Hello,

We sell camera drones for survey and inspection under our own brand, and have them built under contract. We now want our own small stabilised camera to hang under them: a three-axis gimbal camera on a damped mount. Plan on 20,000 a year. It sits in the middle of our range, so cost matters, but not ahead of a steady picture.

The drone has a pad 36 mm square and 3 mm high, with four M2.5 threads on a 25 mm square. Older frames have two M2.5 threads 50 mm apart on bosses of the same height. Level and looking ahead, the camera may hang 90 mm below the pad, and be 65 mm wide and 60 mm front to back. It may weigh 130 g with its mount.

We need 4K video and a view at least 70 degrees wide. The camera must turn 140 degrees each way, look 40 degrees up and 120 down, and level itself through 25 degrees of roll either way, at 150 degrees a second. The view should hold within 0.02 degrees while the propellers turn at 6,000 to 10,000 rpm, and the drone pulls up to 3 g. No cable may hang outside between the moving parts.

Supply is 11 to 25.2 V, and the camera may draw 12 W at most. It plugs into our present looms: a four-way 1.25 mm power plug, eight-way JST GH for network and video, and five-way JST GH for control. Add micro HDMI, USB-C and a microSD card. It flies in air up to 40 °C, in dry weather, and needs IP40.

Our contract maker assembles boards, machines, presses and folds sheet, and moulds plastics and rubber. It has regular suppliers for castings, forgings, extrusions, powder-metal parts, printed parts, finishing and catalogue components.

Regards,
Product manager, camera drones

## Design

**What the picture asks of the joints**

The hard number is 0.02 degrees. At the rim of a 15 mm gear that is 7.5 × 0.00035 = 0.003 mm. A small gear train with 0.05 mm of backlash would let the view wander by 0.4 degrees. So each joint is a brushless motor driving its link directly.

Direct drive gives little torque, so the moving parts must balance on their axes. Propellers at 6,000 to 10,000 rpm shake the frame at 100 to 167 Hz, so the whole gimbal also hangs on soft mounts.

**Yaw, then roll, then pitch**

The base holds the yaw motor. A cranked arm carries the roll motor behind the head, and a yoke carries the head on the pitch axis. Roll and pitch cross inside the head, whose farthest corner sweeps a radius of √(14.7² + 12.3²) + 2.8 = 22 mm. The yaw hub ends 31 mm below the base's top, so the crossing sits at 53.5 mm and leaves 0.5 mm.

The pitch axis lies 8.2 mm ahead of the yaw axis, to offset the roll motor behind. On the yaw axis, the estimated 54 g of yoke and head would sit 8.2 mm farther back. With the drone on its side that asks 0.054 × 9.81 × 8.2 = 4.3 mNm, more than the motor's rating.

A one-sided yoke would save an arm and a bearing. But a 10 N push on the head would then put 10 × 22.1 / 4.4 = 50 N on the nearer pitch bearing. A second arm with an idler bearing brings that to about 5 N a side.

**The cables set the motor's size**

The travel is less than a turn, so the cables can twist on the axes. A slip ring would need 33 circuits at the yaw joint: 25 coaxial cores for the camera and two four-wire motor leads. The three cables, 1.4 mm across at most, fit in a circle of 3.0 mm.

From there the motor grows outward:
- a lined shaft, 5 mm outside;
- flanged 5 × 9 × 3 bearings;
- a 10.2 mm bearing tube;
- a 15 mm stator of twelve slots;
- a fourteen-pole magnet ring, with an air gap of 0.2 mm;
- an 18 mm steel cup.

One motor serves all three joints, which makes 60,000 a year. Since cables fill the centre, a ring magnet on the shaft's nut is read from the side by a Hall sensor on each motor's board.

**Torque, joint by joint**

The winding gives 13.4 mNm/A: 2.8 mNm at 0.21 A rated, and 5.1 mNm at the 0.38 A that 10 V drives through 26 ohm. Yaw is the worst joint:
- Balance: 72 g, estimated 0.4 mm off the axis, at 3 g asks 0.85 mNm.
- Harness at full twist: 0.75 mNm, an estimate to be tested. It needs fine-stranded silicone wire.
- Cogging: 0.2 mNm, also estimated.
- Reaching 150 degrees a second in 0.1 s, with a 20 mm radius of gyration: 0.072 × 0.02² × 26 = 0.75 mNm.

The sum is 2.55 mNm, only 9% inside the rating and built on estimates, so it isn't proven until these torques are measured. Roll and pitch move less mass and twist fewer cables. A lug on each rotor cup meets a hard stop 5 degrees past the working range, which protects the cables.

**An arm that must not sing**

The arm is die-cast A380, 15 mm wide and 6.4 mm deep. With the bearings taken as rigid, its first mode is estimated at 115 Hz. In glass-filled nylon, about a twelfth as stiff, it would fall to some 115 / √12 = 33 Hz, close to the bounce of the mounts. Aluminium also draws heat from the roll motor. The yoke carries only the pitch motor and the head, held from both sides, so glass-filled nylon may do, if it is made stiff enough.

**Four soft balls under the drone**

Four hollow silicone dampers join two 1.2 mm aluminium plates set 7.7 mm apart. Their bounce is estimated at 23 Hz. At 100 Hz they pass 1 / ((100/23)² − 1) = 6% of the shake, damping aside. The gimbal sags 9.81 / (2π × 23)² = 0.5 mm. A rigid mount would pass it all. The balls are only pulled into their holes, so two slack steel cords, one on each side, join the plates and catch the camera if they let go. At 3 g the gimbal sags 3 × 0.5 = 1.5 mm, so the cords' stops hang 2.5 mm below the carrier plate. The cords are 1 mm thick and stand free in 2.7 mm holes, so that they don't pass the shake on. Sideways that leaves 0.85 mm. If the balls are as stiff that way, it is used up at 0.85 / 0.5 = 1.7 g, and beyond that the cords touch and pass some shake on.

**Heat and sockets share one small base**

Two 36.4 mm square boards stand 4.4 mm apart: video above, power and control below. The processor gives 2.5 W through a 10 mm square pad into the finned, die-cast top. Squeezed to 0.8 mm, the pad costs 2.5 × 0.0008 / (3 × 0.0001) = 7 K. The lower shell is moulded in glass-filled nylon, with the ports in its walls. Sockets that lie across the seam let the boards go in from above.

**How 20,000 a year shapes the pieces**

The volume pays for tools. The plastic pieces are moulded, the shells with draft; the snap covers are unfilled nylon, whose hooks can flex. Arm, base top and lens holder are cast, and cut only where a motor, screw, sensor or lens needs accuracy. The rotor cups are metal injection moulded. Motor bases are turned from 6061 bar with both bearing seats in one pass, so that the bearings line up. Shafts, nuts and idler pieces are turned, and the mount plates stamped.

Bearings, stators, magnets, sockets, screws and the lens are bought. A 4.5 mm lens on a 1/1.7 inch sensor, about 7.5 mm wide, sees 2 × atan(3.75 / 4.5) = 80 degrees.

**Putting it together, and getting back in**

The motors are built first, then the camera, head and yoke. The yaw motor goes into the arm, and that onto the lower shell. The cables are threaded while the channels are open. The yoke gets its covers and its bonded roll cap, and then joins the arm. The arm's covers snap on, and the boards and base top close the base.

The airframe plate is screwed to the drone first, because the carrier plate would hide its screws; then the dampers are pulled into it. The safety cords are glued to the airframe plate by their heads beforehand. They are threaded through the carrier plate as the two meet, and their stops are crimped on last. Taking the camera off its mount costs both cords. For service, four screws open the head, and four the base once the carrier plate is off. The snap covers have square barbs, partly hidden, so reaching the roll or pitch motor board may cost a cover.

**Check against the brief**

- Size: met as drawn. It hangs 78.5 mm below the pad, of 90 allowed, is 59.2 mm wide over the dampers, of 65, and 51.4 mm front to back. A deeper arm and the head's move forward must share the 60 − 51.4 = 8.6 mm left.
- Mass: to be tested. The budget is 113 g, but the separate estimates of the links add to 121 g, and the safety cords to 0.5 g. That leaves 8.5 g for the stiffer floor, arm and yoke, so weigh the first one.
- Travel: met, with 160 degrees of yaw each way for the 140 asked, 45 up for 40, 135 down for 120 and 30 of roll each way for 25.
- Speed: to be tested. The drives are set for 180 degrees a second, but at 3 g the yaw motor has only 0.25 mNm of its rating to spare, and that rests on estimates. A gram added to the arm, 25 mm behind the yaw axis, would take 0.001 × 3 × 9.81 × 25 = 0.74 mNm, so the head must move forward to balance what stiffening adds. Even then each gram takes about 0.04 mNm: 0.01 for its share of the 0.4 mm offset, and 0.03 for inertia.
- Steadiness of 0.02 degrees, at up to 3 g: missed as drawn. The arm's 115 Hz lies within the propellers' range. With the give of base floor and yoke, the first mode may drop to 75 Hz, which the propellers cross as they spin up. Base floor, arm and yoke must be stiffened until that mode clears 167 Hz: more than (167 / 75)² = 5 times as stiff, and more again for the give of the bearings, at some cost in mass. The depth and ribs that this takes, and how far forward the head then moves, have yet to be worked out. The model names no gyro either, and the sensor board needs one to feel the head's motion. Above about 1.7 g sideways the safety cords touch their holes too, so those in the carrier plate must grow past 1 + 2 × 1.5 = 4 mm, and the stops with them; test the picture there as well.
- 4K and view: met, with a nominal 8 MP sensor, a 4K processor and about 80 degrees for the 70 asked.
- Supply: 11 to 25.2 V by design. The controller shares out motor current to stay within 12 W; to be tested.
- Mounting, sockets and hidden cables: met but for the power plug, with 2.7 mm holes on the 25 mm square and 50 mm apart, as long as the older frames' bosses are no wider than 2 × (5.6 − 1.8) = 7.6 mm, to clear the heads of the safety cords. Their width isn't given, so measure one. Nor is the power plug's make, and 1.25 mm plugs differ: ask the buyer for a loom, and choose the socket to fit.
- IP40: to be tested. A 1 mm wire can enter the yaw collar, but stops at the 0.3 mm gap at the rotor's rim.
- 40 °C: to be tested. In still air the base top may run 50 K above the air, too hot to hold. A thermistor on the video board, where a corner of the base top presses on it, therefore throttles the processor from 55 °C, and at 60 °C the video board is switched off; that may cost recording time on the ground. To film unthrottled in air at 40 °C, the propellers' wash must carry off 50 / 15 = 3.3 times as much heat per degree as still air. If it can't, the fins, now 0.5 mm high, must grow. A motor blocked until its stator reached 105 °C could burn a hand too, so it is cut off after 3 s and tries again after 30 s. In 3 s it takes up 0.21² × 26 × 3 = 3.4 J, which warms its stator and base, at about 1.6 J/K, by 2 K.
- Cost: not costed. Pieces and tools must be priced before release.

Three more weak spots stay open. A 20 N sideways push on the head puts 20 × 37.3 / 4.4 = 170 N on a yaw bearing, about where it may dent: the yaw bearings must stand farther apart, unless the buyer can name a lower push. The joints go limp without power, so the head needs a transport clip, which isn't drawn yet. The processor's and image sensor's pin orders are assumed, so both boards need the real chip data before release.

The stiffer floor, arm and yoke, with the head's move forward to balance them, the gyro, the wider cord holes and stops, and the cures for these weak spots are still missing from the model that follows, and hold up its release.

design.py (build123d, millimetres) builds the pieces and their assembly, and ends with product, the parts list, where each made piece names the folder of its shop programs. Part 1 of 3:

FILE: design.py
"""Three-axis gimbal camera on a damped mount. The yaw axis is x, the pitch axis y, the roll axis z; the lens looks up."""

import math
from functools import cache

from build123d import *


# Axes: x counts from the top of the base, z forward from the yaw axis
ROLL_X, PITCH_Z = 53.5, 8.2
ROLL_POSE, PITCH_POSE = -5, -1
YAW_RANGE, ROLL_RANGE, PITCH_RANGE = (-160, 160), (-30, 30), (-135, 45)
OVERTRAVEL = 5  # from the end of a range to its hard stop
DRAFT, CAST_DRAFT, CAST_R, CAST_STOCK = 0.7, 2, 0.6, 0.3
FIT = 0.05  # play a side round lips and pilots
COVER_PLAY, ARM_TAIL_PLAY, YOKE_TAIL_PLAY = 0.1, 0.5, 0.4  # a cover in its rebate: play a side, and room at the tail for the nylon to swell and for the gate's stub
HOOK_T, HOOK_W, HOOK_BARB, HOOK_NOSE, HOOK_ROOM = 0.7, 2, 0.45, 0.9, 0.5  # the covers' snap hooks, and the room behind them
HOOK_PLAY, HOOK_LAND = 0.2, 0.1  # room between a barb and its ledge with the cover seated, and the flat on the barb's crest
TAIL_BARB, TAIL_NOSE, TAIL_ROOM = 0.6, 1.2, 0.7  # the hooks at a cover's tail catch deeper, since they draw back as it swells
FAR = 80

# Damped mount
PLATE_T, PLATE_GAP = 1.2, 7.7
PLATE_CORNERS = [(16.2, 19.6), (19, 21.4), (25.4, 21.4), (29.3, 15.2)]
PLATE_RADII = [3, 3, 6, 4]
DAMPER_AT, EYE_D, EYE_SLOT = (25, 12.3), 5.4, 1.2
MOUNT_PITCH, MOUNT_HOLE, MOUNT_THREAD = 25, 2.7, 2.5
VENT_D = 20  # lets air to the fins
DAMPER_D, DAMPER_BODY, DAMPER_R, DAMPER_LIP_D, DAMPER_LIP = 9.2, 6.7, 1.6, 8.6, 1.9
DAMPER_BORE, DAMPER_WALL = 3.6, 0.8  # a hollow ball of 40 Shore A: the gimbal bounces on the four at about 23 Hz
CORDS_AT = [(25, -5.6), (-25, -5.6)]  # safety cords, clear of the dampers, the older frames' screws and the sockets at the sides
CORD_D, CORD_HEAD, CORD_STOP_D, CORD_STOP, CORD_SLACK = 1, 1.5, 3.6, 2, 2.5

# Base: its own z runs along the yaw axis, its own y forward
BASE_FLAT, BASE_LUG, LUG_RAMP, LUG_R = 19.9, 20.9, (13.8, 16), 4.3
BASE_SEAM, SEAM_GAP, BASE_H, BASE_BEVEL = 6.8, 0.2, 16.3, 1.3  # the seam stays open, so that the case screws clamp the boards
ROOM_HALF, ROOM_R, TOP_WALL = 18.6, 2.4, 1.1
FIN_H, FIN_GAP, FIN_PITCH, FIN_COUNT = 0.5, 1, 2, 13
CORNER_PITCH, CORNER_PAD, CORNER_SEAT, CORNER_BORE, INSERT_D, INSERT_L = 32, 13.3, 2, 4.7, 3, 3  # case screws
LIP_W, LIP_H, LIP_FROM = 0.9, 0.9, 15.6  # locating lips in the corners
COLLAR_D, COLLAR_BORE, COLLAR_END = 26.8, 23.8, 21.7
PORT_SKIN, CAST_SKIN, PORT_PLAY = 0.9, 1.05, 0.2  # wall left in front of a socket's groove, moulded and cast, and the play round the sockets
POWER_WINDOW, NAIL_ROOM = 7.3, 0.6  # the window's ends are flared, so that two nails grip the plug
LAMP_D, LAMP_Z = 0.9, 8.9
CARD_WINDOW, CARD_SLIT = (9.4, 5.2, 9.4), 11.8  # the slit is wider than the window, to pass a microSD card

# Boards in the base
BOARD_HALF, BOARD_T, VIDEO_Z, SPACER_H = 18.2, 1.2, 4.2, 4.4
CONTROL_Z = VIDEO_Z + BOARD_T + SPACER_H
BOARD_HOLE, SPACER_D, HARNESS_HOLE = 2.2, 3.6, 6
NOTCH_DEPTH, NOTCH_W, NOTCH_Y = 3, 7, -2.5  # the yaw lead goes round the control board's edge
PROCESSOR, PROCESSOR_H, PROCESSOR_AT, PAD_T = 10, 0.9, (-2, -1), 0.8
SOCKET_FACE, HDMI_FACE, USB_FACE, POWER_FACE = 18.95, 19.85, 19.25, 18.65
BOARD_TONGUE, TONGUE_MARGIN = 18.75, 0.45  # each board reaches out under the solder tabs of its latching socket
BOARD_SHIFT = 0.3  # the control board goes in so far back, and is then pushed forward into the USB window
GH_PITCH, GH_ENDS, GH_H, GH_DEPTH = 1.25, 4.5, 4.25, 4.05  # JST GH side entry
HDMI_W, HDMI_H, HDMI_DEPTH = 6.5, 2.9, 6.8  # HDMI type D
USB_W, USB_H, USB_DEPTH = 8.94, 3.26, 7.35  # USB type C, GCT USB4105
POWER_W, POWER_H, POWER_DEPTH = 6.75, 3.5, 4.2  # four-way 1.25 wafer: its plug, 4 long, goes 3 deep
CARD_W, CARD_H, CARD_DEPTH, CARD_FACE = 13.1, 1.28, 14.05, 18.3  # microSD, push-push; the card ends flush with the case
FOAM_L, FOAM_W = 12, 2  # closes the card window above the socket
LEAD_W, LEAD_H, LEAD_DEPTH, LEAD_D = 6.4, 1.2, 3.6, 1.25  # four-way 1.2 socket, mated from above; four AWG 32 wires of 0.05 strands, 0.5 over their silicone
COAX_W, COAX_H, COAX_DEPTH, COAX_D = 12, 1.2, 2.4, 1.4  # 25-way 0.4 micro coaxial socket; 25 AWG 44 cores, 0.24 over their jackets
STACK_W, STACK_DEPTH, STACK_PITCH, STACK_AT = 8, 3.2, 1.27, (13.6, -5.5)
NETWORK_X, HDMI_X, POWER_X, SIGNAL_Y, CARD_Y = -4, 8.4, -5, 7.2, 7.4

# Motor, one size for all joints: its own z runs from the stator's seat to the rotor
FLANGE_D, FLANGE_T, SPIGOT_D, SPIGOT_H = 16.2, 1.4, 10.4, 1
TUBE_D, TUBE_END, TUBE_STEP_D, TUBE_EDGE = 10.2, 5.1, 11.2, 0.15
BEARING_BORE, BEARING_D, BEARING_W, BEARING_FLANGE_D, BEARING_FLANGE_T = 5, 9, 3, 10.2, 0.6  # MF95ZZ
INNER_RING_D, OUTER_RING_BORE, BALL_D, BEARING_GAP = 6.1, 8.2, 1.2, 1.4
BEARING_SEAT = BEARING_D + 0.02  # a slip fit: the outer rings are bonded
BEARING_BACK = -SPIGOT_H - BEARING_FLANGE_T
BEARING_FRONT = BEARING_BACK + 2 * BEARING_W + BEARING_GAP
CORE_D, CORE_Z, CORE_H, CORE_BACK, SHOE_T, TOOTH_W, SLOTS = 15, 2.1, 3.1, 0.6, 0.4, 1.2, 12
COIL_W, COIL_END, COIL_R = 2.9, 0.4, (5.75, 6.8)
CUP_D, CUP_BORE, CUP_RIM, CUP_FLOOR, CUP_END, CUP_EDGE = 18, 16.4, 1.7, 6, 7.3, 0.7
LUG_W, LUG_BORE, LUG_Z, STOP_H, CUP_DRAFT, REAM_STOCK = 3, 16.8, 0.3, 1.4, 0.5, 0.2
MAGNET_BORE, MAGNET_H = 15.4, 4
SHAFT_BORE, SHAFT_SEAT, SHAFT_END, PILOT_D, PILOT_H = 3.7, 6.5, -3, 8, 0.6
PRESS, SLIP, BOND = 0.03, 0.01, 0.04
WASHER_D, WASHER_BORE, WASHER_T, WAVES = 8.9, 7.7, 0.12, 3
NUT_D, NUT_FLANGE_D, NUT_FLANGE_T, NUT_SLOT, FINE_PITCH = 6, 7, 0.4, 1, 0.35
ANGLE_MAGNET_D, ANGLE_MAGNET_H = 7.5, 1
STATOR_PCD, STATOR_SCREWS, BOARD_SCREWS, STATOR_DOWEL = 13.6, (30, 150, 270), (110, 320), (6.8, 180)
ROTOR_PCD, ROTOR_SCREWS, IDLER_SCREWS, ROTOR_DOWEL, ACCESS_D = 12.8, (45, 135, 225, 315), (0, 90, 180, 270), (7, 25), 2.5
DOWEL_D, DOWEL_L, DOWEL_SEAT, DOWEL_HOLE = 1.5, 2.5, 1.48, 1.55  # a dowel, tight in the motor, clocks each stator and each rotor to its link, and takes the torque
SCREW_D, SCREW_PITCH, SCREW_PILOT, SCREW_HOLE, SCREW_HEAD, WIDE_HEAD = 1.4, 0.3, 1.1, 1.6, 2.5, 3
TERMINAL_R, TERMINAL_ANGLE, TERMINAL_L, TERMINAL_W, PHASE_PITCH = 6.7, 230, 4.2, 1.5, 1.27
PHASE_SOCKET, PHASE_PIN, PHASE_PIN_L = (1.8, 4.1, 2), 0.4, 1.8
SEAT_D, SEAT_FLOOR, SEAT_BOSS_D, POCKET_D, POCKET_LEAD_IN, SCREW_FLOOR = 18.5, 1, 3.4, 18.3, 0.5, 1.3
DRIVER_D, DRIVER_T, DRIVER_Z, DRIVER_BORE, DRIVER_TAIL, DRIVER_TAIL_W = 17.2, 0.8, -2.2, 8.2, 11, 10
DRIVER_SLOT, DRUM_HOOK_X = 3, 8.7  # the board slips off the cables sideways, and the cover's hook stands in its slot
IDLER_H, IDLER_BORE, IDLER_FLANGE_T = 4.3, 6, 2
LINER_D, LINER_BORE = 3.85, 3.55  # pressed in, it leaves 3.4; the coaxial plug passes end first with its bundle beside it, in a circle of 3.3 at most
LEAD_IN, SHAFT_FLARE, NUT_SLOT_DEPTH, STOP_GAP = 0.2, 5.8, 0.4, 0.2
TAP_D, TAP_PILOT, TAP_HOLE, TAP_L = 1.4, 1.1, 1.6, 5  # thread-forming screws in the shells

# Yaw arm
HUB_D, HUB_FROM, HUB_TO, HUB_SEAM, HUB_WALL = 20.5, 22.6, 31, -13.9, 0.9
ARM_W, ARM_NECK_R, ROLL_DRUM_D = 15, 4, 21
ARM_BACK, ARM_FRONT, ROLL_SEAT = -27.9, -21.5, -22.5
ARM_BACK_LINE = [(HUB_FROM - 2, -17.1), (41.3, ARM_BACK), (FAR, ARM_BACK)]
ARM_FRONT_LINE = [(HUB_TO - 0.2, -16.2), (40.7, ARM_FRONT), (FAR, ARM_FRONT)]
ARM_RIM, ARM_WALL, ARM_EDGE, ROLL_STOP_X, ROLL_STOP = 1.15, 1.55, 0.45, 42.1, (1, 4.6, 1.8)
TONGUE_WALL, TONGUE_RIM, HUB_BARB_L = 1.1, 6, 2.8  # plate under the hub cover
HUB_BARB, HUB_END_BARB, HUB_PLAY = 0.4, 0.3, 0.2  # the barbs at the hub cover's sides and round end, and the room between its ledge and the tongue's rim
ARM_WINDOW_X, ARM_WINDOW_W, ARM_HOOK_X = 25.2, 10, 28.8  # passes the cables and two hooks of the arm cover
WALL, RIM, COVER_T, ARM_COVER_T, KNEE_R, EDGE_R = 1.3, 0.8, 1, 0.9, 3, 0.35
CAP_R, CAP_RIDGE_R, CAP_DISH_R, CAP_H, CAP_STEP, CAP_DISH = 8.5, 7.1, 6.1, 0.8, 0.35, 0.45
AXIS_HEIGHT = CAP_H - ARM_BACK

# Yoke; a yoke arm's own z runs outward along the pitch axis, its own x forward from it
YOKE_HUB_D, YOKE_HUB_BACK, BEAM_BACK, BEAM_FRONT, BEAM_END, BEAM_W, BEAM_BLEND = 21, -21, -20.6, -13.3, 14.7, 15, 3
YOKE_IN, YOKE_OUT, PITCH_SEAT, PITCH_DRUM_D = 20.3, 27.3, 22, 20.6
YOKE_NECK_W, YOKE_NECK_R, YOKE_RIM, YOKE_WALL = 13.4, 4, 0.95, 1.45
YOKE_OUT_LINE = [(FAR, YOKE_OUT), (-15.3, YOKE_OUT), (-30.1, 16.2)]
YOKE_IN_LINE = [(FAR, YOKE_IN), (-13.8, YOKE_IN), (BEAM_FRONT - PITCH_Z, BEAM_END)]
BEAM_WALL, BEAM_SCREW_X, BEAM_SCREW_Z, BEAM_BOSS_D, TENON_H, YOKE_HOOK_X = 0.9, 4.2, -16.8, 3, 1, -25.9
DUCT_W, DUCT_H, DUCT_REACH = 3.6, 2.4, 9.9  # the duct lies open under the roll cap as far as DUCT_REACH, and passes the coaxial plug
ROLL_CAP_T, ROLL_CAP_LIP, ROLL_CAP_RECESS = 1, 0.3, 0.2
RIB_FIELD, RIB_PITCH, RIB_GROOVE, RIB_DEPTH, RIB_ANGLE = (-16.4, -27.4), 1.15, 0.5, 0.25, 40

# Head: its own z is the lens axis, counted from the pitch axis
HEAD_H, HEAD_W, HEAD_CROWN_R, HEAD_CORNER_R = 29.8, 31.2, 58, 8.2
HEAD_REAR, HEAD_BEVEL_Z, HEAD_FRONT, HEAD_BEVEL, HEAD_RIM, HEAD_LEDGE = -12.1, 11.1, 14.5, 1.7, 0.4, 0.15
HEAD_WALL, HEAD_INSIDE = 1.2, 11.7
BOSS_D, BOSS_END, BOSS_BLEND = 20.3, 19.7, 0.8
DISH, DISH_STEP = [(8, 12), (10.2, 13.3)], 0.25
BACK_H, BACK_R = 3, 2.8
HEAD_SCREWS, HEAD_SCREW_SEAT = (19.4, 22.2), 1.3
HEAD_POST_D, HEAD_RIB, POST_DRAFT, POST_CORE = 3.2, 0.9, 0.5, 10  # the posts are cored well past their screws
LENS_D, LENS_NOSE_D, GLASS_D, GLASS_RISE = 17, 15.7, 14.8, 2
LENS_THREAD, LENS_PITCH, LENS_BORE, LENS_Z = 12, 0.5, 9, (-3, 6, 10.6)  # M12 lens mount
HOLDER_D, HOLDER_TOP, HOLDER_STEP, SKIRT_D, SKIRT_BORE = 14.6, 3, -4, 18, 15.6
EAR_PITCH, EAR_Z, EAR_T, SENSOR_SCREW_PITCH = 21.4, -2.9, 1.5, 19.8
SENSOR_Z, SENSOR_BOARD, SENSOR_BOARD_T, SENSOR_CHIP = -8, (17.6, 23.2), 1, (9.6, 11.6, 1.2)
LENS_CORE = 10.8  # the lens holder as cast
FILTER_D, FILTER_T = 13, 0.5

UP = (Align.CENTER, Align.CENTER, Align.MIN)
DOWN = (Align.CENTER, Align.CENTER, Align.MAX)


def tan(angle):
    return math.tan(math.radians(angle))


def polar(radius, angle):
    return radius * math.cos(math.radians(angle)), radius * math.sin(math.radians(angle))


def on_circle(diameter, angles, z=0):
    return [(*polar(diameter / 2, angle), z) for angle in angles]


def level(z):
    return Plane.XY.offset(z)


def four_ways(points):
    """A quarter of an outline, counter-clockwise from the x axis, mirrored into the whole."""
    half = points + [(-x, y) for x, y in points[::-1]]
    return half + [(-x, -y) for x, y in half]


def rounded(points, radii):
    """A polygon with a radius at each corner; 0 leaves it sharp."""
    with BuildSketch() as sketch:
        Polygon(*points, align=None)
        for point, radius in zip(points, radii):
            if radius:
                fillet(sketch.vertices().sort_by_distance((*point, 0))[0], radius)
    face = sketch.face()
    return face if face.normal_at().Z > 0 else -face


def turned(profile):
    """A solid of revolution about z from (radius, z) points."""
    with BuildPart() as part:
        with BuildSketch(Plane.XZ):
            Polygon(*profile, align=None)
        revolve(axis=Axis.Z)
    return part.part


def drafted(face, start, end, angle=DRAFT):
    """A prism that has the face's size at z = start and narrows toward z = end."""
    way = Vector(0, 0, 1 if end > start else -1)
    with BuildPart() as part:
        extrude(level(start) * face.faces()[0], amount=abs(end - start), dir=way)
        draft(part.faces().filter_by(lambda f: abs(f.normal_at().Z) < 0.5), Plane((0, 0, start), z_dir=way), angle)
    return part.part


def pin(diameter, start, end, angle=DRAFT):
    """A round boss or core that narrows from z = start toward z = end."""
    return turned([(0, start), (diameter / 2, start), (diameter / 2 - abs(end - start) * tan(angle), end), (0, end)])


def above(line, lift=0, radius=KNEE_R):
    """All that lies above a bent line in the x-z plane, once that is moved up by lift, square to itself."""
    first, knee, last = (Vector(*p) for p in sorted(line))
    one, two = (knee - first).normalized(), (last - knee).normalized()
    normals = [Vector(-way.Y, way.X) for way in (one, two)]
    knee += (normals[0] + normals[1]) * (lift / (1 + normals[0].dot(normals[1])))
    radius += lift if one.cross(two).Z < 0 else -lift
    ends = [knee - one * FAR, knee, knee + two * FAR]
    points = [(p.X, p.Y) for p in ends] + [(ends[2].X, 2 * FAR), (ends[0].X, 2 * FAR)]
    with BuildPart() as part:
        extrude(Plane.XZ * rounded(points, [0, radius]), amount=FAR, both=True)
    return part.part


def keyhole(diameter, neck, tail, radius, inset=0):
    """A drum's outline about the origin with its limb toward -x; tail lists (x, width) from the drum outward."""
    edge = [(0, neck / 2 - inset)] + [(x, w / 2 - inset) for x, w in tail[:-1]] + [(tail[-1][0] + inset, tail[-1][1] / 2 - inset)]
    with BuildSketch() as sketch:
        Circle(diameter / 2 - inset)
        Polygon(*edge, *[(x, -y) for x, y in edge[::-1]], align=None)
        fillet(sketch.vertices().filter_by_position(Axis.X, -diameter / 2, -1), radius + inset)
    return sketch.face()


def short_tail(outline, play):
    """A cover's outline, cut back to leave more play at the tail than at the sides."""
    with BuildSketch() as sketch:
        add(outline)
        split(bisect_by=Plane.YZ.offset(outline.bounding_box().min.X + play - COVER_PLAY))
    return sketch.face()


def hook(x, y, root, catch, reach=HOOK_BARB, nose=HOOK_NOSE):
    """A cover's snap hook: its face lies at x and its barb points along +x; it stands on z = root and catches a ledge at z = catch."""
    way = 1 if catch > root else -1
    barb, tip = catch + way * HOOK_PLAY, catch + way * nose
    section = [(-HOOK_T, root), (0, root), (0, barb), (reach, barb), (reach, barb + way * HOOK_LAND), (-FIT, tip), (-HOOK_T, tip)]
    with BuildPart() as part:
        with BuildSketch(Plane.XZ.offset(-y)):
            with Locations((x, 0)):
                Polygon(*section[::way], align=None)
        extrude(amount=HOOK_W / 2, both=True)
    return part.part


def hook_window(x, y, width, start, end):
    """The opening that a tail hook at x passes, with room for it to bend back."""
    with BuildPart() as part:
        with Locations((x + FIT, y, (start + end) / 2)):
            Box(FIT + HOOK_T + TAIL_ROOM, width, abs(end - start), align=(Align.MAX, Align.CENTER, Align.CENTER))
    return part.part


# ---------------------------------------------------------------- mount


def plate_corners():
    return four_ways(PLATE_CORNERS[::-1]), (PLATE_RADII[::-1] + PLATE_RADII) * 2


def plate_blank():
    with BuildSketch() as sketch:
        add(rounded(*plate_corners()))
        with GridLocations(2 * DAMPER_AT[0], 2 * DAMPER_AT[1], 2, 2):
            Circle(EYE_D / 2, mode=Mode.SUBTRACT)
        with GridLocations(2 * DAMPER_AT[0] + EYE_D, 2 * DAMPER_AT[1], 2, 2):
            Rectangle(EYE_D, EYE_SLOT, mode=Mode.SUBTRACT)
        with Locations(*CORDS_AT):
            Circle(MOUNT_HOLE / 2, mode=Mode.SUBTRACT)
        with GridLocations(MOUNT_PITCH, MOUNT_PITCH, 2, 2):  # M2.5 on a 25 square
            Circle(MOUNT_HOLE / 2, mode=Mode.SUBTRACT)
    return sketch.sketch


def make_airframe_plate():
    with BuildPart() as part:
        extrude(plate_blank(), amount=PLATE_T)
        with GridLocations(2 * DAMPER_AT[0], 0, 2, 1):
            Hole(MOUNT_HOLE / 2)
    return part.part


def make_carrier_plate():
    with BuildPart() as part:
        extrude(plate_blank(), amount=PLATE_T)
        Hole(VENT_D / 2)
    return part.part


def damper_bore():
    end, belly = PLATE_GAP / 2 + PLATE_T + DAMPER_LIP, DAMPER_BODY / 2 - DAMPER_WALL
    half = [(DAMPER_D / 2 - DAMPER_WALL, belly), (DAMPER_BORE / 2, belly), (DAMPER_BORE / 2, end), (0, end)]
    radii = [DAMPER_R - DAMPER_WALL, 0.6, 0, 0]
    with BuildPart() as part:
        revolve(Plane.XZ * rounded([(r, -z) for r, z in half[::-1]] + half, radii[::-1] + radii), axis=Axis.Z)
    return part.part


def make_damper():
    lip, body, neck = PLATE_GAP / 2 + PLATE_T, DAMPER_BODY / 2, EYE_D / 2
    half = [(DAMPER_D / 2, body), (neck, body), (neck, lip), (DAMPER_LIP_D / 2, lip), (DAMPER_LIP_D / 2, lip + DAMPER_LIP), (0, lip + DAMPER_LIP)]
    radii = [DAMPER_R, 0, 0, 0.5, 1.3, 0]
    with BuildPart() as part:
        revolve(Plane.XZ * rounded([(r, -z) for r, z in half[::-1]] + half, radii[::-1] + radii), axis=Axis.Z)
        add(damper_bore(), mode=Mode.SUBTRACT)
    return part.part


def make_safety_cord():
    """Its head lies on the airframe plate, at z = 0, and its tail hangs through both plates to the stop."""
    end = 2 * PLATE_T + PLATE_GAP + CORD_SLACK + CORD_STOP
    return turned([(0, -CORD_HEAD), (CORD_STOP_D / 2, -CORD_HEAD), (CORD_STOP_D / 2, 0), (CORD_D / 2, 0), (CORD_D / 2, end), (0, end)])


# ---------------------------------------------------------------- motor

TERMINAL = Location(polar(TERMINAL_R, TERMINAL_ANGLE), TERMINAL_ANGLE)


def make_motor_base():
    """Flange and bearing tube, bored straight through; the stator is bonded on the tube, and its terminal stands in the slot."""
    with BuildPart() as part:
        add(turned([(BEARING_SEAT / 2, -SPIGOT_H), (SPIGOT_D / 2, -SPIGOT_H), (SPIGOT_D / 2, 0), (FLANGE_D / 2, 0), (FLANGE_D / 2, FLANGE_T), (TUBE_STEP_D / 2, FLANGE_T),
                    (TUBE_STEP_D / 2, CORE_Z), (TUBE_D / 2, CORE_Z), (TUBE_D / 2, TUBE_END), (BEARING_SEAT / 2, TUBE_END)]))
        ends = part.edges().filter_by(GeomType.CIRCLE).group_by(Axis.Z)
        chamfer(ends[0] + ends[-1], TUBE_EDGE)
        with Locations(*on_circle(STATOR_PCD, STATOR_SCREWS + BOARD_SCREWS)):
            Hole(SCREW_D / 2)
        with Locations(polar(*STATOR_DOWEL)):
            Hole(DOWEL_SEAT / 2)
        with BuildSketch():
            with Locations(TERMINAL):
                SlotOverall(TERMINAL_L, TERMINAL_W, rotation=90)
        extrude(amount=FLANGE_T, mode=Mode.SUBTRACT)
    return part.part


def cup_room():
    """The bore steps out at the rim, so that the lug clears the motor base's flange."""
    with BuildPart() as part:
        add(pin(CUP_BORE, CUP_FLOOR, CUP_RIM, -CUP_DRAFT))
        fillet(part.faces().sort_by(Axis.Z)[-1].edges(), LEAD_IN)
        add(pin(LUG_BORE, CUP_RIM, LUG_Z, -CUP_DRAFT))
    return part.part


def make_rotor_cup(machined=True):
    """Closes the magnets' flux; the lug on its rim runs between the hard stops."""
    with BuildPart() as part:
        add(pin(CUP_D, LUG_Z, CUP_END, CUP_DRAFT))
        chamfer(part.faces().sort_by(Axis.Z)[-1].edges(), CUP_EDGE)
        add(cup_room(), mode=Mode.SUBTRACT)
        Hole(SHAFT_SEAT / 2)
        chamfer(part.faces().sort_by(Axis.Z)[-1].inner_wires()[0].edges(), LEAD_IN)
        with BuildSketch():
            Circle(CUP_D)
            Rectangle(CUP_D, LUG_W, align=(Align.MIN, Align.CENTER), mode=Mode.SUBTRACT)
        extrude(amount=CUP_RIM, mode=Mode.SUBTRACT)
        if machined:
            with Locations(*on_circle(ROTOR_PCD, ROTOR_SCREWS, CUP_END)):
                Hole(SCREW_D / 2, CUP_END - CUP_FLOOR)
            with Locations((*polar(*ROTOR_DOWEL), CUP_END)):
                Hole(DOWEL_SEAT / 2, CUP_END - CUP_FLOOR)
        else:
            add(ring(SHAFT_SEAT, SHAFT_SEAT - REAM_STOCK, CUP_FLOOR, CUP_END - LEAD_IN))
    return part.part


def shaft_profile():
    """Outside of the hollow shaft, from its threaded end to its head, which pilots the driven link."""
    journal, seat, head = (BEARING_BORE - SLIP) / 2, (SHAFT_SEAT + PRESS) / 2, CUP_END + PILOT_H
    return [(journal - LEAD_IN, SHAFT_END), (journal, SHAFT_END + LEAD_IN), (journal, BEARING_FRONT), (seat - LEAD_IN, BEARING_FRONT), (seat, BEARING_FRONT + LEAD_IN),
            (seat, CUP_END), (PILOT_D / 2, CUP_END), (PILOT_D / 2, head - LEAD_IN), (PILOT_D / 2 - LEAD_IN, head)]


def make_motor_shaft():
    head = CUP_END + PILOT_H
    with BuildPart() as part:
        add(turned([(0, SHAFT_END), *shaft_profile(), (0, head)]))
        with Locations((0, 0, head)):
            CounterSinkHole(SHAFT_BORE / 2, SHAFT_FLARE / 2, counter_sink_angle=90)
    return part.part


def make_liner(length):
    """PTFE sleeving whose end, at z = 0, is flared into the mouth of a shaft."""
    wall, mouth = (LINER_D - LINER_BORE) / 2, SHAFT_FLARE / 2
    knee = LINER_D / 2 - mouth
    return turned([(LINER_BORE / 2, -length), (LINER_D / 2, -length), (LINER_D / 2, knee), (mouth, 0), (mouth - wall, 0), (LINER_BORE / 2, knee)])


def make_magnet_nut():
    """Clamps both inner rings and their spacer against the shaft's shoulder, and carries the angle magnet."""
    with BuildPart() as part:
        with Locations((0, 0, BEARING_BACK)):
            Cylinder(NUT_FLANGE_D / 2, NUT_FLANGE_T, align=DOWN)
            Cylinder(NUT_D / 2, BEARING_BACK - SHAFT_END, align=DOWN)
            Hole(BEARING_BORE / 2)
        with Locations((0, 0, SHAFT_END)):
            Box(NUT_FLANGE_D, NUT_SLOT, NUT_SLOT_DEPTH, align=UP, mode=Mode.SUBTRACT)
    return part.part


def ring(outside, bore, start, end):
    with BuildPart() as part:
        with BuildSketch(level(start)):
            Circle(outside / 2)
            Circle(bore / 2, mode=Mode.SUBTRACT)
        extrude(amount=end - start)
    return part.part


def make_bearing_spacer():
    return ring(INNER_RING_D, BEARING_BORE + 2 * FIT, 0, BEARING_GAP)


def make_stator_core():
    with BuildPart() as part:
        with BuildSketch(level(CORE_Z)):
            Circle(CORE_D / 2)
            Circle(CORE_D / 2 - SHOE_T, mode=Mode.SUBTRACT)
            with PolarLocations(CORE_D / 2, SLOTS, 180 / SLOTS):
                Rectangle(2, 1.2, mode=Mode.SUBTRACT)
            Circle(TUBE_D / 2 + CORE_BACK)
            with PolarLocations(0, SLOTS):
                Rectangle(CORE_D / 2 - 0.2, TOOTH_W, align=(Align.MIN, Align.CENTER))
            Circle((TUBE_D + BOND) / 2, mode=Mode.SUBTRACT)
        extrude(amount=CORE_H)
    return part.part


def make_stator_winding():
    """Twelve coils, the wires that link them, and the terminal whose three pins they end on."""
    with BuildPart() as part:
        for k in range(SLOTS):
            with BuildSketch(Plane.YZ.rotated((0, 0, 360 * k / SLOTS)).offset(COIL_R[0])):
                with Locations((0, CORE_Z + CORE_H / 2)):
                    RectangleRounded(COIL_W, CORE_H + 2 * COIL_END, 0.9)
                    Rectangle(TOOTH_W, CORE_H, mode=Mode.SUBTRACT)
            extrude(amount=COIL_R[1] - COIL_R[0])
        add(ring(2 * COIL_R[0] + 1.2, 2 * COIL_R[0] + 0.6, CORE_Z - COIL_END + 0.1, CORE_Z - 0.1))
        with BuildSketch():
            with Locations(TERMINAL):
                SlotOverall(TERMINAL_L - 2 * FIT, TERMINAL_W - 2 * FIT, rotation=90)
        extrude(amount=CORE_Z - COIL_END / 2)
        with Locations(TERMINAL), GridLocations(0, PHASE_PITCH, 1, 3):
            Box(PHASE_PIN, PHASE_PIN, PHASE_PIN_L, align=DOWN)
    return part.part


def make_magnet_ring():
    with BuildPart() as part:
        add(ring(CUP_BORE - BOND, MAGNET_BORE, CUP_FLOOR - MAGNET_H, CUP_FLOOR))
        chamfer(part.faces().sort_by(Axis.Z)[-1].outer_wire().edges(), LEAD_IN)
    return part.part


def make_bearing_inner():
    with BuildPart() as part:
        add(ring(INNER_RING_D, BEARING_BORE, 0, BEARING_W))
        with Locations((0, 0, BEARING_W / 2)):
            Torus((BEARING_BORE + BEARING_D) / 4, BALL_D / 2 + 0.02, mode=Mode.SUBTRACT)
    return part.part


def make_bearing_outer():
    """Outer ring with its flange, balls and shields."""
    with BuildPart() as part:
        add(ring(BEARING_D, OUTER_RING_BORE, 0, BEARING_W))
        add(ring(BEARING_FLANGE_D, OUTER_RING_BORE, 0, BEARING_FLANGE_T))
        add(ring(BEARING_D, INNER_RING_D + 0.1, 0.15, BEARING_W - 0.15))
        with Locations((0, 0, BEARING_W / 2)), PolarLocations((BEARING_BORE + BEARING_D) / 4, 9):
            Sphere(BALL_D / 2)
    return part.part


def make_wave_washer():
    """As pressed between the outer rings: it holds them apart, and so preloads the pair, while their bond cures."""
    rise = (BEARING_GAP - WASHER_T) / 2
    rims = [Spline([(*polar(d / 2, angle), rise * (1 + math.cos(math.radians(WAVES * angle)))) for angle in range(0, 360, 10)], periodic=True) for d in (WASHER_BORE, WASHER_D)]
    with BuildPart() as part:
        extrude(Face.make_surface_from_curves(*(rim.edge() for rim in rims)), amount=WASHER_T, dir=(0, 0, 1))
    return part.part


def make_angle_magnet():
    seat = BEARING_BACK - NUT_FLANGE_T
    return ring(ANGLE_MAGNET_D, NUT_D + BOND, seat - ANGLE_MAGNET_H, seat)


def make_motor_board():
    with BuildPart() as part:
        with BuildSketch() as sketch:
            Circle(DRIVER_D / 2)
            Rectangle(DRIVER_TAIL, DRIVER_TAIL_W, align=(Align.MAX, Align.CENTER))
            fillet(sketch.vertices().filter_by_position(Axis.X, -FAR, -1), 1)
            Rectangle(DRIVER_D, DRIVER_SLOT, align=(Align.MIN, Align.CENTER), mode=Mode.SUBTRACT)
        extrude(amount=DRIVER_T)
        Hole(DRIVER_BORE / 2)
        with Locations(*on_circle(STATOR_PCD, BOARD_SCREWS)):
            Hole(SCREW_HOLE / 2)
    return part.part


def make_phase_socket():
    with BuildPart() as part:
        Box(*PHASE_SOCKET, align=UP)
        with Locations((0, 0, PHASE_SOCKET[2])), GridLocations(0, PHASE_PITCH, 1, 3):
            Box(PHASE_PIN + FIT, PHASE_PIN + FIT, PHASE_PIN_L, align=DOWN, mode=Mode.SUBTRACT)
    return part.part


def make_idler_housing():
    """Carries the head's second bearing, and is the counterweight of the pitch motor on the other side."""
    face = CUP_END - IDLER_H
    with BuildPart() as part:
        add(turned([(BEARING_SEAT / 2, face), (CUP_D / 2, face), (CUP_D / 2, CUP_END), (PILOT_D / 2, CUP_END), (PILOT_D / 2, CUP_END + PILOT_H), (IDLER_BORE / 2, CUP_END + PILOT_H),
                    (IDLER_BORE / 2, face + BEARING_W), (BEARING_SEAT / 2, face + BEARING_W)]))
        ends = part.edges().filter_by(GeomType.CIRCLE).group_by(Axis.Z)
        chamfer(ends[0] + ends[-1], LEAD_IN)
        with Locations(*on_circle(ROTOR_PCD, IDLER_SCREWS)):
            Hole(SCREW_D / 2)
        with Locations(*on_circle(ROTOR_PCD, ROTOR_SCREWS)):
            Hole(ACCESS_D / 2)
    return part.part


def idler_pin_profile():
    journal = (BEARING_BORE - SLIP) / 2
    tip = CUP_END - IDLER_H + BEARING_W
    return [(SPIGOT_D / 2 - LEAD_IN, -SPIGOT_H), (SPIGOT_D / 2, LEAD_IN - SPIGOT_H), (SPIGOT_D / 2, 0), (FLANGE_D / 2, 0), (FLANGE_D / 2, IDLER_FLANGE_T), (journal, IDLER_FLANGE_T),
            (journal, tip - LEAD_IN), (journal - LEAD_IN, tip)]


def make_idler_pin():
    profile = idler_pin_profile()
    with BuildPart() as part:
        add(turned([(0, -SPIGOT_H), *profile, (0, profile[-1][1])]))
        with Locations(Location((0, 0, -SPIGOT_H), (180, 0, 0))):
            CounterSinkHole(SHAFT_BORE / 2, SHAFT_FLARE / 2, counter_sink_angle=90)
        with Locations(*on_circle(STATOR_PCD, STATOR_SCREWS)):
            Hole(SCREW_D / 2)
    return part.part


def seat_bosses():
    """Behind a stator's seat: two posts on which the motor board lies, and a pad under each stator screw."""
    with BuildPart() as part:
        for angles, end in ((BOARD_SCREWS, DRIVER_Z), (STATOR_SCREWS, -SCREW_FLOOR)):
            with Locations(*on_circle(STATOR_PCD, angles, end)):
                Cylinder(SEAT_BOSS_D / 2, -end - SEAT_FLOOR / 2, align=UP)
    return part.part


def seat_holes(machined=True):
    """Pilot, window for the phase socket, and holes for screws and dowel."""
    with BuildPart() as part:
        Cylinder(SPIGOT_D / 2 + FIT - (0 if machined else CAST_STOCK), -DRIVER_Z, align=DOWN)
        with Locations(TERMINAL * Pos(PHASE_SOCKET[0] / 2 + PORT_PLAY, 0)):
            Box(TERMINAL_R / 2, PHASE_SOCKET[1] + 2 * PORT_PLAY, SEAT_FLOOR, align=(Align.MAX, Align.CENTER, Align.MAX))
        if machined:
            with Locations(*on_circle(STATOR_PCD, STATOR_SCREWS + BOARD_SCREWS)):
                Cylinder(SCREW_HOLE / 2, -DRIVER_Z, align=DOWN)
            with Locations(polar(*STATOR_DOWEL)):
                Cylinder(DOWEL_HOLE / 2, SEAT_FLOOR, align=DOWN)
    return part.part


def drum_window():
    """Through a seat's floor and out to the seat's wall: it leaves a ledge on the drum, which the cover's hook catches."""
    with BuildPart() as part:
        with Locations((DRUM_HOOK_X - HOOK_T - HOOK_ROOM, 0)):
            Box(SEAT_D, HOOK_W + 2 * PORT_PLAY, SEAT_FLOOR, align=(Align.MIN, Align.CENTER, Align.MAX))
        Cylinder(SEAT_D / 2, FAR, mode=Mode.INTERSECT)
    return part.part


def hard_stop(travel, bore=SEAT_D):
    """The arc that the rotor cup's lug meets just past each end of a joint's travel; it runs out into the wall of the bore."""
    free = OVERTRAVEL + math.degrees(math.asin(LUG_W / LUG_BORE))
    with BuildPart() as part:
        with BuildSketch(Plane.XZ.rotated((0, 0, travel[1] + free))):
            with Locations((FLANGE_D / 2 + STOP_GAP, 0)):
                Rectangle((bore - FLANGE_D) / 2 - STOP_GAP + FIT, STOP_H, align=(Align.MIN, Align.MIN))
        revolve(axis=Axis.Z, revolution_arc=360 - (travel[1] - travel[0]) - 2 * free)
    return part.part


def rotor_holes(depth, screws=ROTOR_SCREWS):
    """Pilot and screw holes in the floor that a rotor cup or the idler housing is screwed to; a cup has its dowel too."""
    with BuildPart() as part:
        with Locations((0, 0, CUP_END)):
            Cylinder(PILOT_D / 2 + FIT, depth, align=UP)
            with Locations(*on_circle(ROTOR_PCD, screws)):
                Cylinder(SCREW_HOLE / 2, depth, align=UP)
            if screws == ROTOR_SCREWS:
                with Locations(polar(*ROTOR_DOWEL)):
                    Cylinder(DOWEL_HOLE / 2, depth, align=UP)
    return part.part


# ---------------------------------------------------------------- base


def base_outline():
    side = [(BASE_FLAT, LUG_RAMP[0]), (BASE_LUG, LUG_RAMP[1])]
    quarter = side + [(BASE_LUG, BASE_LUG)] + [(y, x) for x, y in side[::-1]]
    return rounded(four_ways(quarter), [2, 2, LUG_R, 2, 2] * 4)


def base_room(grow=0):
    with BuildSketch() as sketch:
        RectangleRounded(2 * (ROOM_HALF + grow), 2 * (ROOM_HALF + grow), ROOM_R + grow)
    return sketch.face()


def corners(start, reach=BASE_LUG + 1, radius=2.2):
    """Four pads, from start outward in both directions."""
    with BuildSketch() as sketch:
        with GridLocations(start + reach, start + reach, 2, 2):
            RectangleRounded(reach - start, reach - start, radius)
    return sketch.sketch


def corner_lips(play):
    with BuildSketch() as sketch:
        add(base_room(LIP_W + play))
        add(base_room(-play), mode=Mode.SUBTRACT)
        Rectangle(FAR, 2 * (LIP_FROM - play), mode=Mode.SUBTRACT)
        Rectangle(2 * (LIP_FROM - play), FAR, mode=Mode.SUBTRACT)
    return sketch.sketch


def gh_width(ways):
    return (ways - 1) * GH_PITCH + GH_ENDS


def hdmi_outline(grow=0):
    half, top = HDMI_W / 2 + grow, HDMI_H + grow
    return rounded([(-half, top), (-half, 1.1), (1.1 - half, -grow), (half - 1.1, -grow), (half, 1.1), (half, top)], [0.4] * 6)


def usb_outline(grow=0):
    with BuildSketch() as sketch:
        with Locations((0, USB_H / 2)):
            SlotOverall(USB_W + 2 * grow, USB_H + 2 * grow)
    return sketch.face()


def seam_windows(card_width):
    """The four openings that lie across the seam."""
    deck, play = VIDEO_Z + BOARD_T, PORT_PLAY
    with BuildPart() as part:
        with Locations((NETWORK_X, -BASE_FLAT, deck + GH_H / 2)):
            Box(gh_width(8) + 2 * play, 4, GH_H + 2 * play)
        with Locations((-BASE_FLAT, SIGNAL_Y, CONTROL_Z - GH_H / 2)):
            Box(4, gh_width(5) + 2 * play, GH_H + 2 * play)
        with Locations((BASE_FLAT, CARD_Y, CARD_WINDOW[1])):
            Box(4, card_width, CARD_WINDOW[2] - CARD_WINDOW[1], align=UP)
        extrude(Pos(HDMI_X, -BASE_FLAT, deck) * (Plane.XZ * hdmi_outline(0.15)), amount=2, both=True)
    return part.part


def wall_pocket(at, turn, width, end, skin=PORT_SKIN):
    """A groove in the inside of a wall, from the seam to z = end, for a socket or a board's tongue; turn 0 is the front wall."""
    with BuildSketch() as groove:
        with Locations(Rot(0, 0, turn) * Pos(at, BASE_FLAT - skin)):
            Rectangle(width + 2 * PORT_PLAY, 2, align=(Align.CENTER, Align.MAX))
    return drafted(groove.sketch, BASE_SEAM, end)


@cache
def base_top_room():
    ceiling = FIN_H + TOP_WALL
    with BuildPart() as part:
        add(drafted(base_room(), BASE_SEAM, ceiling, CAST_DRAFT))
        fillet(part.faces().sort_by(Axis.Z)[0].edges(), CAST_R)
        for pad in corners(CORNER_PAD - 0.1).faces():
            add(drafted(pad, ceiling, VIDEO_Z, CAST_DRAFT), mode=Mode.SUBTRACT)
        with GridLocations(MOUNT_PITCH, MOUNT_PITCH, 2, 2):
            add(pin(2.2 * MOUNT_THREAD, ceiling, VIDEO_Z - 0.8, CAST_DRAFT), mode=Mode.SUBTRACT)
        with BuildSketch(mode=Mode.PRIVATE) as pedestal:  # takes the processor's heat
            with Locations(PROCESSOR_AT):
                RectangleRounded(PROCESSOR + 1, PROCESSOR + 1, 1)
        add(drafted(pedestal.sketch, ceiling, VIDEO_Z - PROCESSOR_H - PAD_T, 10), mode=Mode.SUBTRACT)
        add(wall_pocket(-NETWORK_X, 180, gh_width(8) + 2 * TONGUE_MARGIN, VIDEO_Z - PORT_PLAY, CAST_SKIN))
    return part.part


def make_base_top(tapped=True):
    rim = BASE_SEAM - SEAM_GAP
    with BuildPart() as part:
        add(drafted(base_outline(), rim, 0, CAST_DRAFT / 2))
        with BuildSketch():  # the grooves between the fins run out at the front
            with Locations((0, FAR / 2 - BOARD_HALF)), GridLocations(FIN_PITCH, 0, FIN_COUNT, 1):
                SlotOverall(FAR, FIN_GAP, rotation=90)
            with GridLocations(MOUNT_PITCH, MOUNT_PITCH, 2, 2):
                RectangleRounded(2 * MOUNT_THREAD + 2, 2 * MOUNT_THREAD, 0.5, mode=Mode.SUBTRACT)
        extrude(amount=FIN_H, mode=Mode.SUBTRACT)
        add(base_top_room(), mode=Mode.SUBTRACT)
        extrude(level(rim) * corner_lips(2 * FIT), amount=-LIP_H, mode=Mode.SUBTRACT)
        add(seam_windows(CARD_SLIT), mode=Mode.SUBTRACT)
        with GridLocations(CORNER_PITCH, CORNER_PITCH, 2, 2):
            add(pin(CORNER_BORE, 0, CORNER_SEAT, CAST_DRAFT), mode=Mode.SUBTRACT)
            add(pin(2.6, CORNER_SEAT, VIDEO_Z, CAST_DRAFT), mode=Mode.SUBTRACT)
        if tapped:
            with GridLocations(MOUNT_PITCH, MOUNT_PITCH, 2, 2):
                Hole(MOUNT_THREAD / 2)
    return part.part


def port_windows():
    """USB-C with the lamp's pinhole in front, and the power socket behind."""
    deck, skin, half = CONTROL_Z + BOARD_T, BASE_FLAT - PORT_SKIN, POWER_WINDOW / 2
    side = [(half, 1 - ROOM_HALF), (half, -skin), (half + NAIL_ROOM, -BASE_FLAT), (half + NAIL_ROOM, -FAR)]
    with BuildPart() as part:
        with BuildSketch(Plane.XZ.offset(-ROOM_HALF + 1)):
            with Locations((0, deck)):
                add(usb_outline(2 * FIT))
            with Locations((0, LAMP_Z)):
                Circle(LAMP_D / 2)
        extrude(amount=-FAR)
        with BuildSketch(level(deck - 2 * FIT)):
            with Locations((POWER_X, 0)):
                Polygon(*[(-x, y) for x, y in side], *side[::-1], align=None)
        extrude(amount=POWER_H + 4 * FIT)
    return part.part


@cache
def base_bottom_room():
    floor, deck = BASE_H - SEAT_FLOOR, CONTROL_Z + BOARD_T
    with BuildPart() as part:
        add(drafted(base_room(), BASE_SEAM, floor))
        chamfer(part.faces().sort_by(Axis.Z)[-1].edges(), 0.5)
        for pad in corners(CORNER_PAD).faces():
            add(drafted(pad, floor, deck), mode=Mode.SUBTRACT)
        add(wall_pocket(0, 0, USB_W, deck + USB_H + PORT_PLAY))
        add(wall_pocket(-POWER_X, 180, POWER_WINDOW, deck + POWER_H + PORT_PLAY))
        add(wall_pocket(SIGNAL_Y, 90, gh_width(5) + 2 * (TONGUE_MARGIN + BOARD_SHIFT), deck + PORT_PLAY))
        with Locations((0, 0, BASE_H)):
            add(seat_bosses(), mode=Mode.SUBTRACT)
        with GridLocations(CORNER_PITCH, CORNER_PITCH, 2, 2):
            add(pin(INSERT_D, deck, floor - 0.3, 0))
    return part.part

def make_base_bottom():
    with BuildPart() as part:
        add(drafted(base_outline(), BASE_SEAM, BASE_H))
        with BuildSketch():  # the bevel follows the corner lugs, and only grazes the sides
            spread = BASE_H - BASE_BEVEL
            RectangleRounded(2 * (BASE_LUG + spread), 2 * (BASE_LUG + spread), LUG_R + spread)
        extrude(amount=BASE_H, taper=45, mode=Mode.INTERSECT)
        add(pin(COLLAR_D, BASE_H, COLLAR_END))
        add(pin(COLLAR_BORE, COLLAR_END, BASE_H), mode=Mode.SUBTRACT)
        fillet(part.faces().sort_by(Axis.Z)[-1].edges(), EDGE_R)
        extrude(level(BASE_SEAM) * corner_lips(0), amount=-LIP_H)
        add(base_bottom_room(), mode=Mode.SUBTRACT)
        add(seam_windows(CARD_WINDOW[0]), mode=Mode.SUBTRACT)
        add(port_windows(), mode=Mode.SUBTRACT)
        with Locations((0, 0, BASE_H)):
            add(hard_stop(YAW_RANGE, COLLAR_BORE))
            add(seat_holes(), mode=Mode.SUBTRACT)
    return part.part


def base_board(at, turn, ways):
    """A board of the base, with a tongue under its latching socket; turn 0 is the front edge."""
    with BuildPart() as part:
        with BuildSketch():
            RectangleRounded(2 * BOARD_HALF, 2 * BOARD_HALF, ROOM_R - 0.2)
            with Locations(Rot(0, 0, turn) * Pos(at, BOARD_TONGUE)):
                Rectangle(gh_width(ways) + 2 * TONGUE_MARGIN, GH_DEPTH, align=(Align.CENTER, Align.MAX))
        extrude(amount=BOARD_T)
        with GridLocations(CORNER_PITCH, CORNER_PITCH, 2, 2):
            Hole(BOARD_HOLE / 2)
    return part.part


def make_video_board():
    return base_board(-NETWORK_X, 180, 8)


def make_control_board():
    with BuildPart() as part:
        add(base_board(SIGNAL_Y, 90, 5))
        Hole(HARNESS_HOLE / 2)
        with BuildSketch():
            with Locations((-BOARD_HALF, NOTCH_Y)):
                RectangleRounded(2 * NOTCH_DEPTH, NOTCH_W, 1)
        extrude(amount=BOARD_T, mode=Mode.SUBTRACT)
    return part.part


# ---------------------------------------------------------------- yaw arm

HUB_PLANE = Plane.YZ
SEAM_PLANE = Plane((0, HUB_SEAM + FIT, HUB_FROM), z_dir=(0, 1, -tan(DRAFT)))
ROLL_AXIS = Location((ROLL_X, 0, 0))
YAW_ROTOR = HUB_PLANE.offset(BASE_H).location


def arm_outline(inset=0):
    return keyhole(ROLL_DRUM_D, ARM_W, [(HUB_FROM - ROLL_X, ARM_W)], ARM_NECK_R, inset).moved(ROLL_AXIS)


def hub_outline(inset=0, past=0):
    """Seen along the yaw axis; the limb ends so far past the seam."""
    return keyhole(HUB_D, ARM_W, [(HUB_SEAM - inset - past, ARM_W)], ARM_NECK_R, inset).rotate(Axis.Z, 90)


@cache
def arm_room():
    """The cable channel and the motor board's pocket, with the cover's rebate."""
    with BuildPart() as channel:
        add(drafted(arm_outline(ARM_WALL), ARM_BACK, HUB_SEAM - SEAT_FLOOR, CAST_DRAFT))
        with BuildPart(mode=Mode.SUBTRACT):
            add(above(ARM_FRONT_LINE, -SEAT_FLOOR, 1))
            with Locations((HUB_TO - WALL, 0, 0)):
                Box(FAR, FAR, FAR, align=(Align.MAX, Align.CENTER, Align.CENTER), mode=Mode.SUBTRACT)
        floor = channel.faces().filter_by(lambda f: f.normal_at().Z > 0.5 and f.center().X > HUB_TO)
        fillet([edge for edge in rim_edges(floor) if edge.center().X > HUB_TO], CAST_R)
        with Locations((ROLL_X, 0, ROLL_SEAT)):
            add(pin(SEAT_D + 2 * RIM, 2, -SEAT_FLOOR, 0), mode=Mode.SUBTRACT)
            add(seat_bosses(), mode=Mode.SUBTRACT)
    with BuildPart() as part:
        extrude(arm_outline(ARM_RIM), amount=-FAR / 2)
        add(above(ARM_BACK_LINE, ARM_COVER_T), mode=Mode.SUBTRACT)
        add(channel.part)
    return part.part


def arm_tongue(machined):
    """The plate on the yaw rotor, with a rim that stiffens it and takes the hub cover."""
    face, inset = BASE_H + CUP_END, HUB_WALL + FIT
    with BuildPart() as part:
        add(drafted(hub_outline(inset, 0.5), face, face + TONGUE_RIM, CAST_DRAFT / 2))
        add(drafted(hub_outline(inset + TONGUE_WALL, 1), face + TONGUE_RIM, face + SCREW_FLOOR, CAST_DRAFT), mode=Mode.SUBTRACT)
        if machined:
            with Locations((0, 0, BASE_H)):
                add(rotor_holes(SCREW_FLOOR), mode=Mode.SUBTRACT)
        else:
            add(pin(CUP_D - CUP_EDGE, face, face - CAST_STOCK, CAST_DRAFT))
            add(pin(PILOT_D - 2 * CAST_STOCK, face + SCREW_FLOOR, face - CAST_STOCK, CAST_DRAFT), mode=Mode.SUBTRACT)
    return part.part


def arm_window():
    with BuildSketch() as mouth:
        with Locations((ARM_WINDOW_X, 0)):
            Rectangle(ARM_HOOK_X + FIT - ARM_WINDOW_X, ARM_WINDOW_W, align=(Align.MIN, Align.CENTER))
    return drafted(mouth.sketch, HUB_SEAM, HUB_SEAM - 2, -CAST_DRAFT)


def make_yaw_arm(machined=True):
    body = drafted(arm_outline(), HUB_SEAM, ARM_BACK - 1, CAST_DRAFT / 2)
    with BuildPart() as root:
        add(body)
        split(bisect_by=Plane.YZ.offset(HUB_TO), keep=Keep.BOTTOM)
    with BuildPart() as part:
        add(body)
        add(above(ARM_FRONT_LINE), mode=Mode.SUBTRACT)
        chamfer(rim_edges(part.faces().filter_by(lambda f: f.normal_at().Z > 0.5)), ARM_EDGE)
        add(root.part)
        add(above(ARM_BACK_LINE), mode=Mode.INTERSECT)
        fillet(rim_edges(part.faces().filter_by(lambda f: f.normal_at().Z < -0.5)), EDGE_R)
        with BuildSketch(mode=Mode.PRIVATE) as stop:  # the yoke's beam meets it at each end of the roll
            with Locations((ROLL_STOP_X, 0)):
                RectangleRounded(*ROLL_STOP[:2], 0.3)
        add(drafted(stop.sketch, ARM_FRONT, ARM_FRONT + ROLL_STOP[2], CAST_DRAFT))
        add(arm_room(), mode=Mode.SUBTRACT)
        add(arm_window(), mode=Mode.SUBTRACT)
        add(arm_tongue(machined).moved(HUB_PLANE.location))
        with Locations((ROLL_X, 0, ROLL_SEAT)):
            Cylinder(SEAT_D / 2, 2, align=UP, mode=Mode.SUBTRACT)
            add(hard_stop(ROLL_RANGE))
            add(seat_holes(machined), mode=Mode.SUBTRACT)
            add(drum_window(), mode=Mode.SUBTRACT)
            if not machined:
                add(seat_stock())
    return part.part


def seat_stock():
    """Cast on the roll stator's seat, and milled off."""
    with BuildPart() as part:
        add(pin(FLANGE_D, 0, CAST_STOCK, CAST_DRAFT))
        with Locations((0, 0, CAST_STOCK)):
            add(seat_holes(machined=False), mode=Mode.SUBTRACT)
            add(drum_window(), mode=Mode.SUBTRACT)
    return part.part


def rim_edges(faces):
    """The edges round a patch of faces."""
    edges = [edge for face in faces for edge in face.edges()]
    return [edge for edge in edges if sum(edge.is_same(other) for other in edges) == 1]


def hub_cover_room():
    """A ledge under the roof stops the cover on the tongue's rim."""
    ledge = BASE_H + CUP_END + TONGUE_RIM + HUB_PLAY
    with BuildPart() as part:
        add(drafted(hub_outline(HUB_WALL, 1), HUB_FROM, ledge))
        add(drafted(hub_outline(HUB_WALL + TONGUE_WALL, 1), ledge, HUB_TO - HUB_WALL))
    return part.part


def hub_barb(wall, reach):
    """Section of a barb on the inside of the hub cover's skirt, which lies at x = wall."""
    face, tip = BASE_H + CUP_END, wall - FIT - reach
    return [(wall + FIT, HUB_FROM), (wall + FIT, face), (tip, face), (tip, face - HOOK_NOSE / 5), (wall, HUB_FROM)]


def make_hub_cover():
    """Two barbs at the ends of its skirt, and one at its round end, catch behind the arm's tongue."""
    with BuildPart() as part:
        add(drafted(hub_outline(0, 2), HUB_FROM, HUB_TO))
        fillet(part.faces().sort_by(Axis.Z)[-1].edges(), ARM_EDGE)
        split(bisect_by=SEAM_PLANE)
        add(hub_cover_room(), mode=Mode.SUBTRACT)
        with BuildSketch(Plane.XZ.offset(-HUB_SEAM - FIT)):
            Polygon(*hub_barb(ARM_W / 2 - HUB_WALL, HUB_BARB), align=None)
            mirror(about=Plane.YZ)
        extrude(amount=-HUB_BARB_L)
        with BuildSketch(Plane.YZ):
            Polygon(*hub_barb(HUB_D / 2 - HUB_WALL, HUB_END_BARB), align=None)
        extrude(amount=HUB_BARB_L / 2, both=True)
    return part.part


def cap(face):
    """The raised round cap with its dished middle, on a cover whose outside is at z = face."""
    return turned([(0, face - COVER_T / 2), (CAP_R, face - COVER_T / 2), (CAP_R, face + CAP_STEP), (CAP_RIDGE_R + 0.15, face + CAP_H), (CAP_RIDGE_R - 0.15, face + CAP_H),
                   (CAP_DISH_R, face + CAP_H - CAP_DISH), (0, face + CAP_H - CAP_DISH)])


def cap_room(face, wall=COVER_T):
    return turned([(0, face - wall), (CAP_R - 0.6, face - wall), (CAP_R - 1, face + CAP_H - CAP_DISH - wall), (0, face + CAP_H - CAP_DISH - wall)])


ARM_CAP = Location((ROLL_X, 0, 0), (180, 0, 0))


def arm_hooks():
    """Two reach through the arm's window, and one through the roll stator's seat."""
    with BuildPart() as part:
        for side in (1, -1):
            add(hook(ARM_HOOK_X, side * ((ARM_WINDOW_W - HOOK_W) / 2 - PORT_PLAY), ARM_BACK, HUB_SEAM, TAIL_BARB, TAIL_NOSE))
        add(hook(ROLL_X + DRUM_HOOK_X, 0, ARM_BACK, ROLL_SEAT - SEAT_FLOOR))
        add(above(ARM_BACK_LINE, ARM_COVER_T / 2), mode=Mode.INTERSECT)
    return part.part


def make_arm_cover():
    with BuildPart() as part:
        extrude(short_tail(arm_outline(ARM_RIM + COVER_PLAY), ARM_TAIL_PLAY), amount=-FAR / 2)
        add(above(ARM_BACK_LINE), mode=Mode.INTERSECT)
        add(above(ARM_BACK_LINE, ARM_COVER_T), mode=Mode.SUBTRACT)
        with Locations(ARM_CAP):
            add(cap(-ARM_BACK))
            add(cap_room(-ARM_BACK, ARM_COVER_T), mode=Mode.SUBTRACT)
        add(arm_hooks())
    return part.part


# ---------------------------------------------------------------- yoke

PITCH_STATOR = Location((0, 0, PITCH_SEAT), (180, 0, 0))
BEAM_SIDE = Plane((0, 0, 0), x_dir=(0, 0, 1), z_dir=(0, 1, 0))
BEAM_ROOM_Z = (BEAM_BACK + BEAM_WALL, BEAM_FRONT - BEAM_WALL)


def beam_room():
    """The hollow of one beam end, with its two screw bosses and the duct into the hub."""
    with BuildPart() as part:
        with BuildSketch(mode=Mode.PRIVATE) as mouth:
            with Locations((sum(BEAM_ROOM_Z) / 2, 0)):
                RectangleRounded(BEAM_ROOM_Z[1] - BEAM_ROOM_Z[0], BEAM_W - 2 * BEAM_WALL - 0.3, 0.5)
        add(drafted(mouth.sketch, BEAM_END, 6))
        for side in (1, -1):
            with BuildSketch(mode=Mode.PRIVATE) as boss:
                with Locations((BEAM_SCREW_Z, side * (BEAM_SCREW_X + BEAM_BOSS_D / 2))):
                    SlotOverall(2 * BEAM_BOSS_D + 0.2, BEAM_BOSS_D + 0.2, rotation=90)
            add(drafted(boss.sketch, 6, BEAM_END), mode=Mode.SUBTRACT)
        Cylinder(YOKE_HUB_D / 2 - 0.3, FAR, rotation=(0, 90, 0), mode=Mode.SUBTRACT)
        with Locations((BEAM_ROOM_Z[1] - 0.1, 0, POCKET_D / 2 - 0.7)):
            Box(DUCT_H, DUCT_W, 2.5, align=(Align.MAX, Align.CENTER, Align.MIN))
        with Locations((BEAM_SCREW_Z, 0, BEAM_END)), GridLocations(0, 2 * BEAM_SCREW_X, 1, 2):
            Cylinder(TAP_PILOT / 2, TAP_L - WALL + 0.7, align=DOWN)
    return part.part.moved(BEAM_SIDE.location)


def yoke_hub_pocket():
    """Its lead-in also keeps the rim clear of the hard stop."""
    with BuildPart() as part:
        add(pin(POCKET_D, YOKE_HUB_BACK, ROLL_SEAT + CUP_END))
        add(pin(POCKET_D + 2 * POCKET_LEAD_IN, YOKE_HUB_BACK, YOKE_HUB_BACK + 2 * POCKET_LEAD_IN, 45))
    return part.part
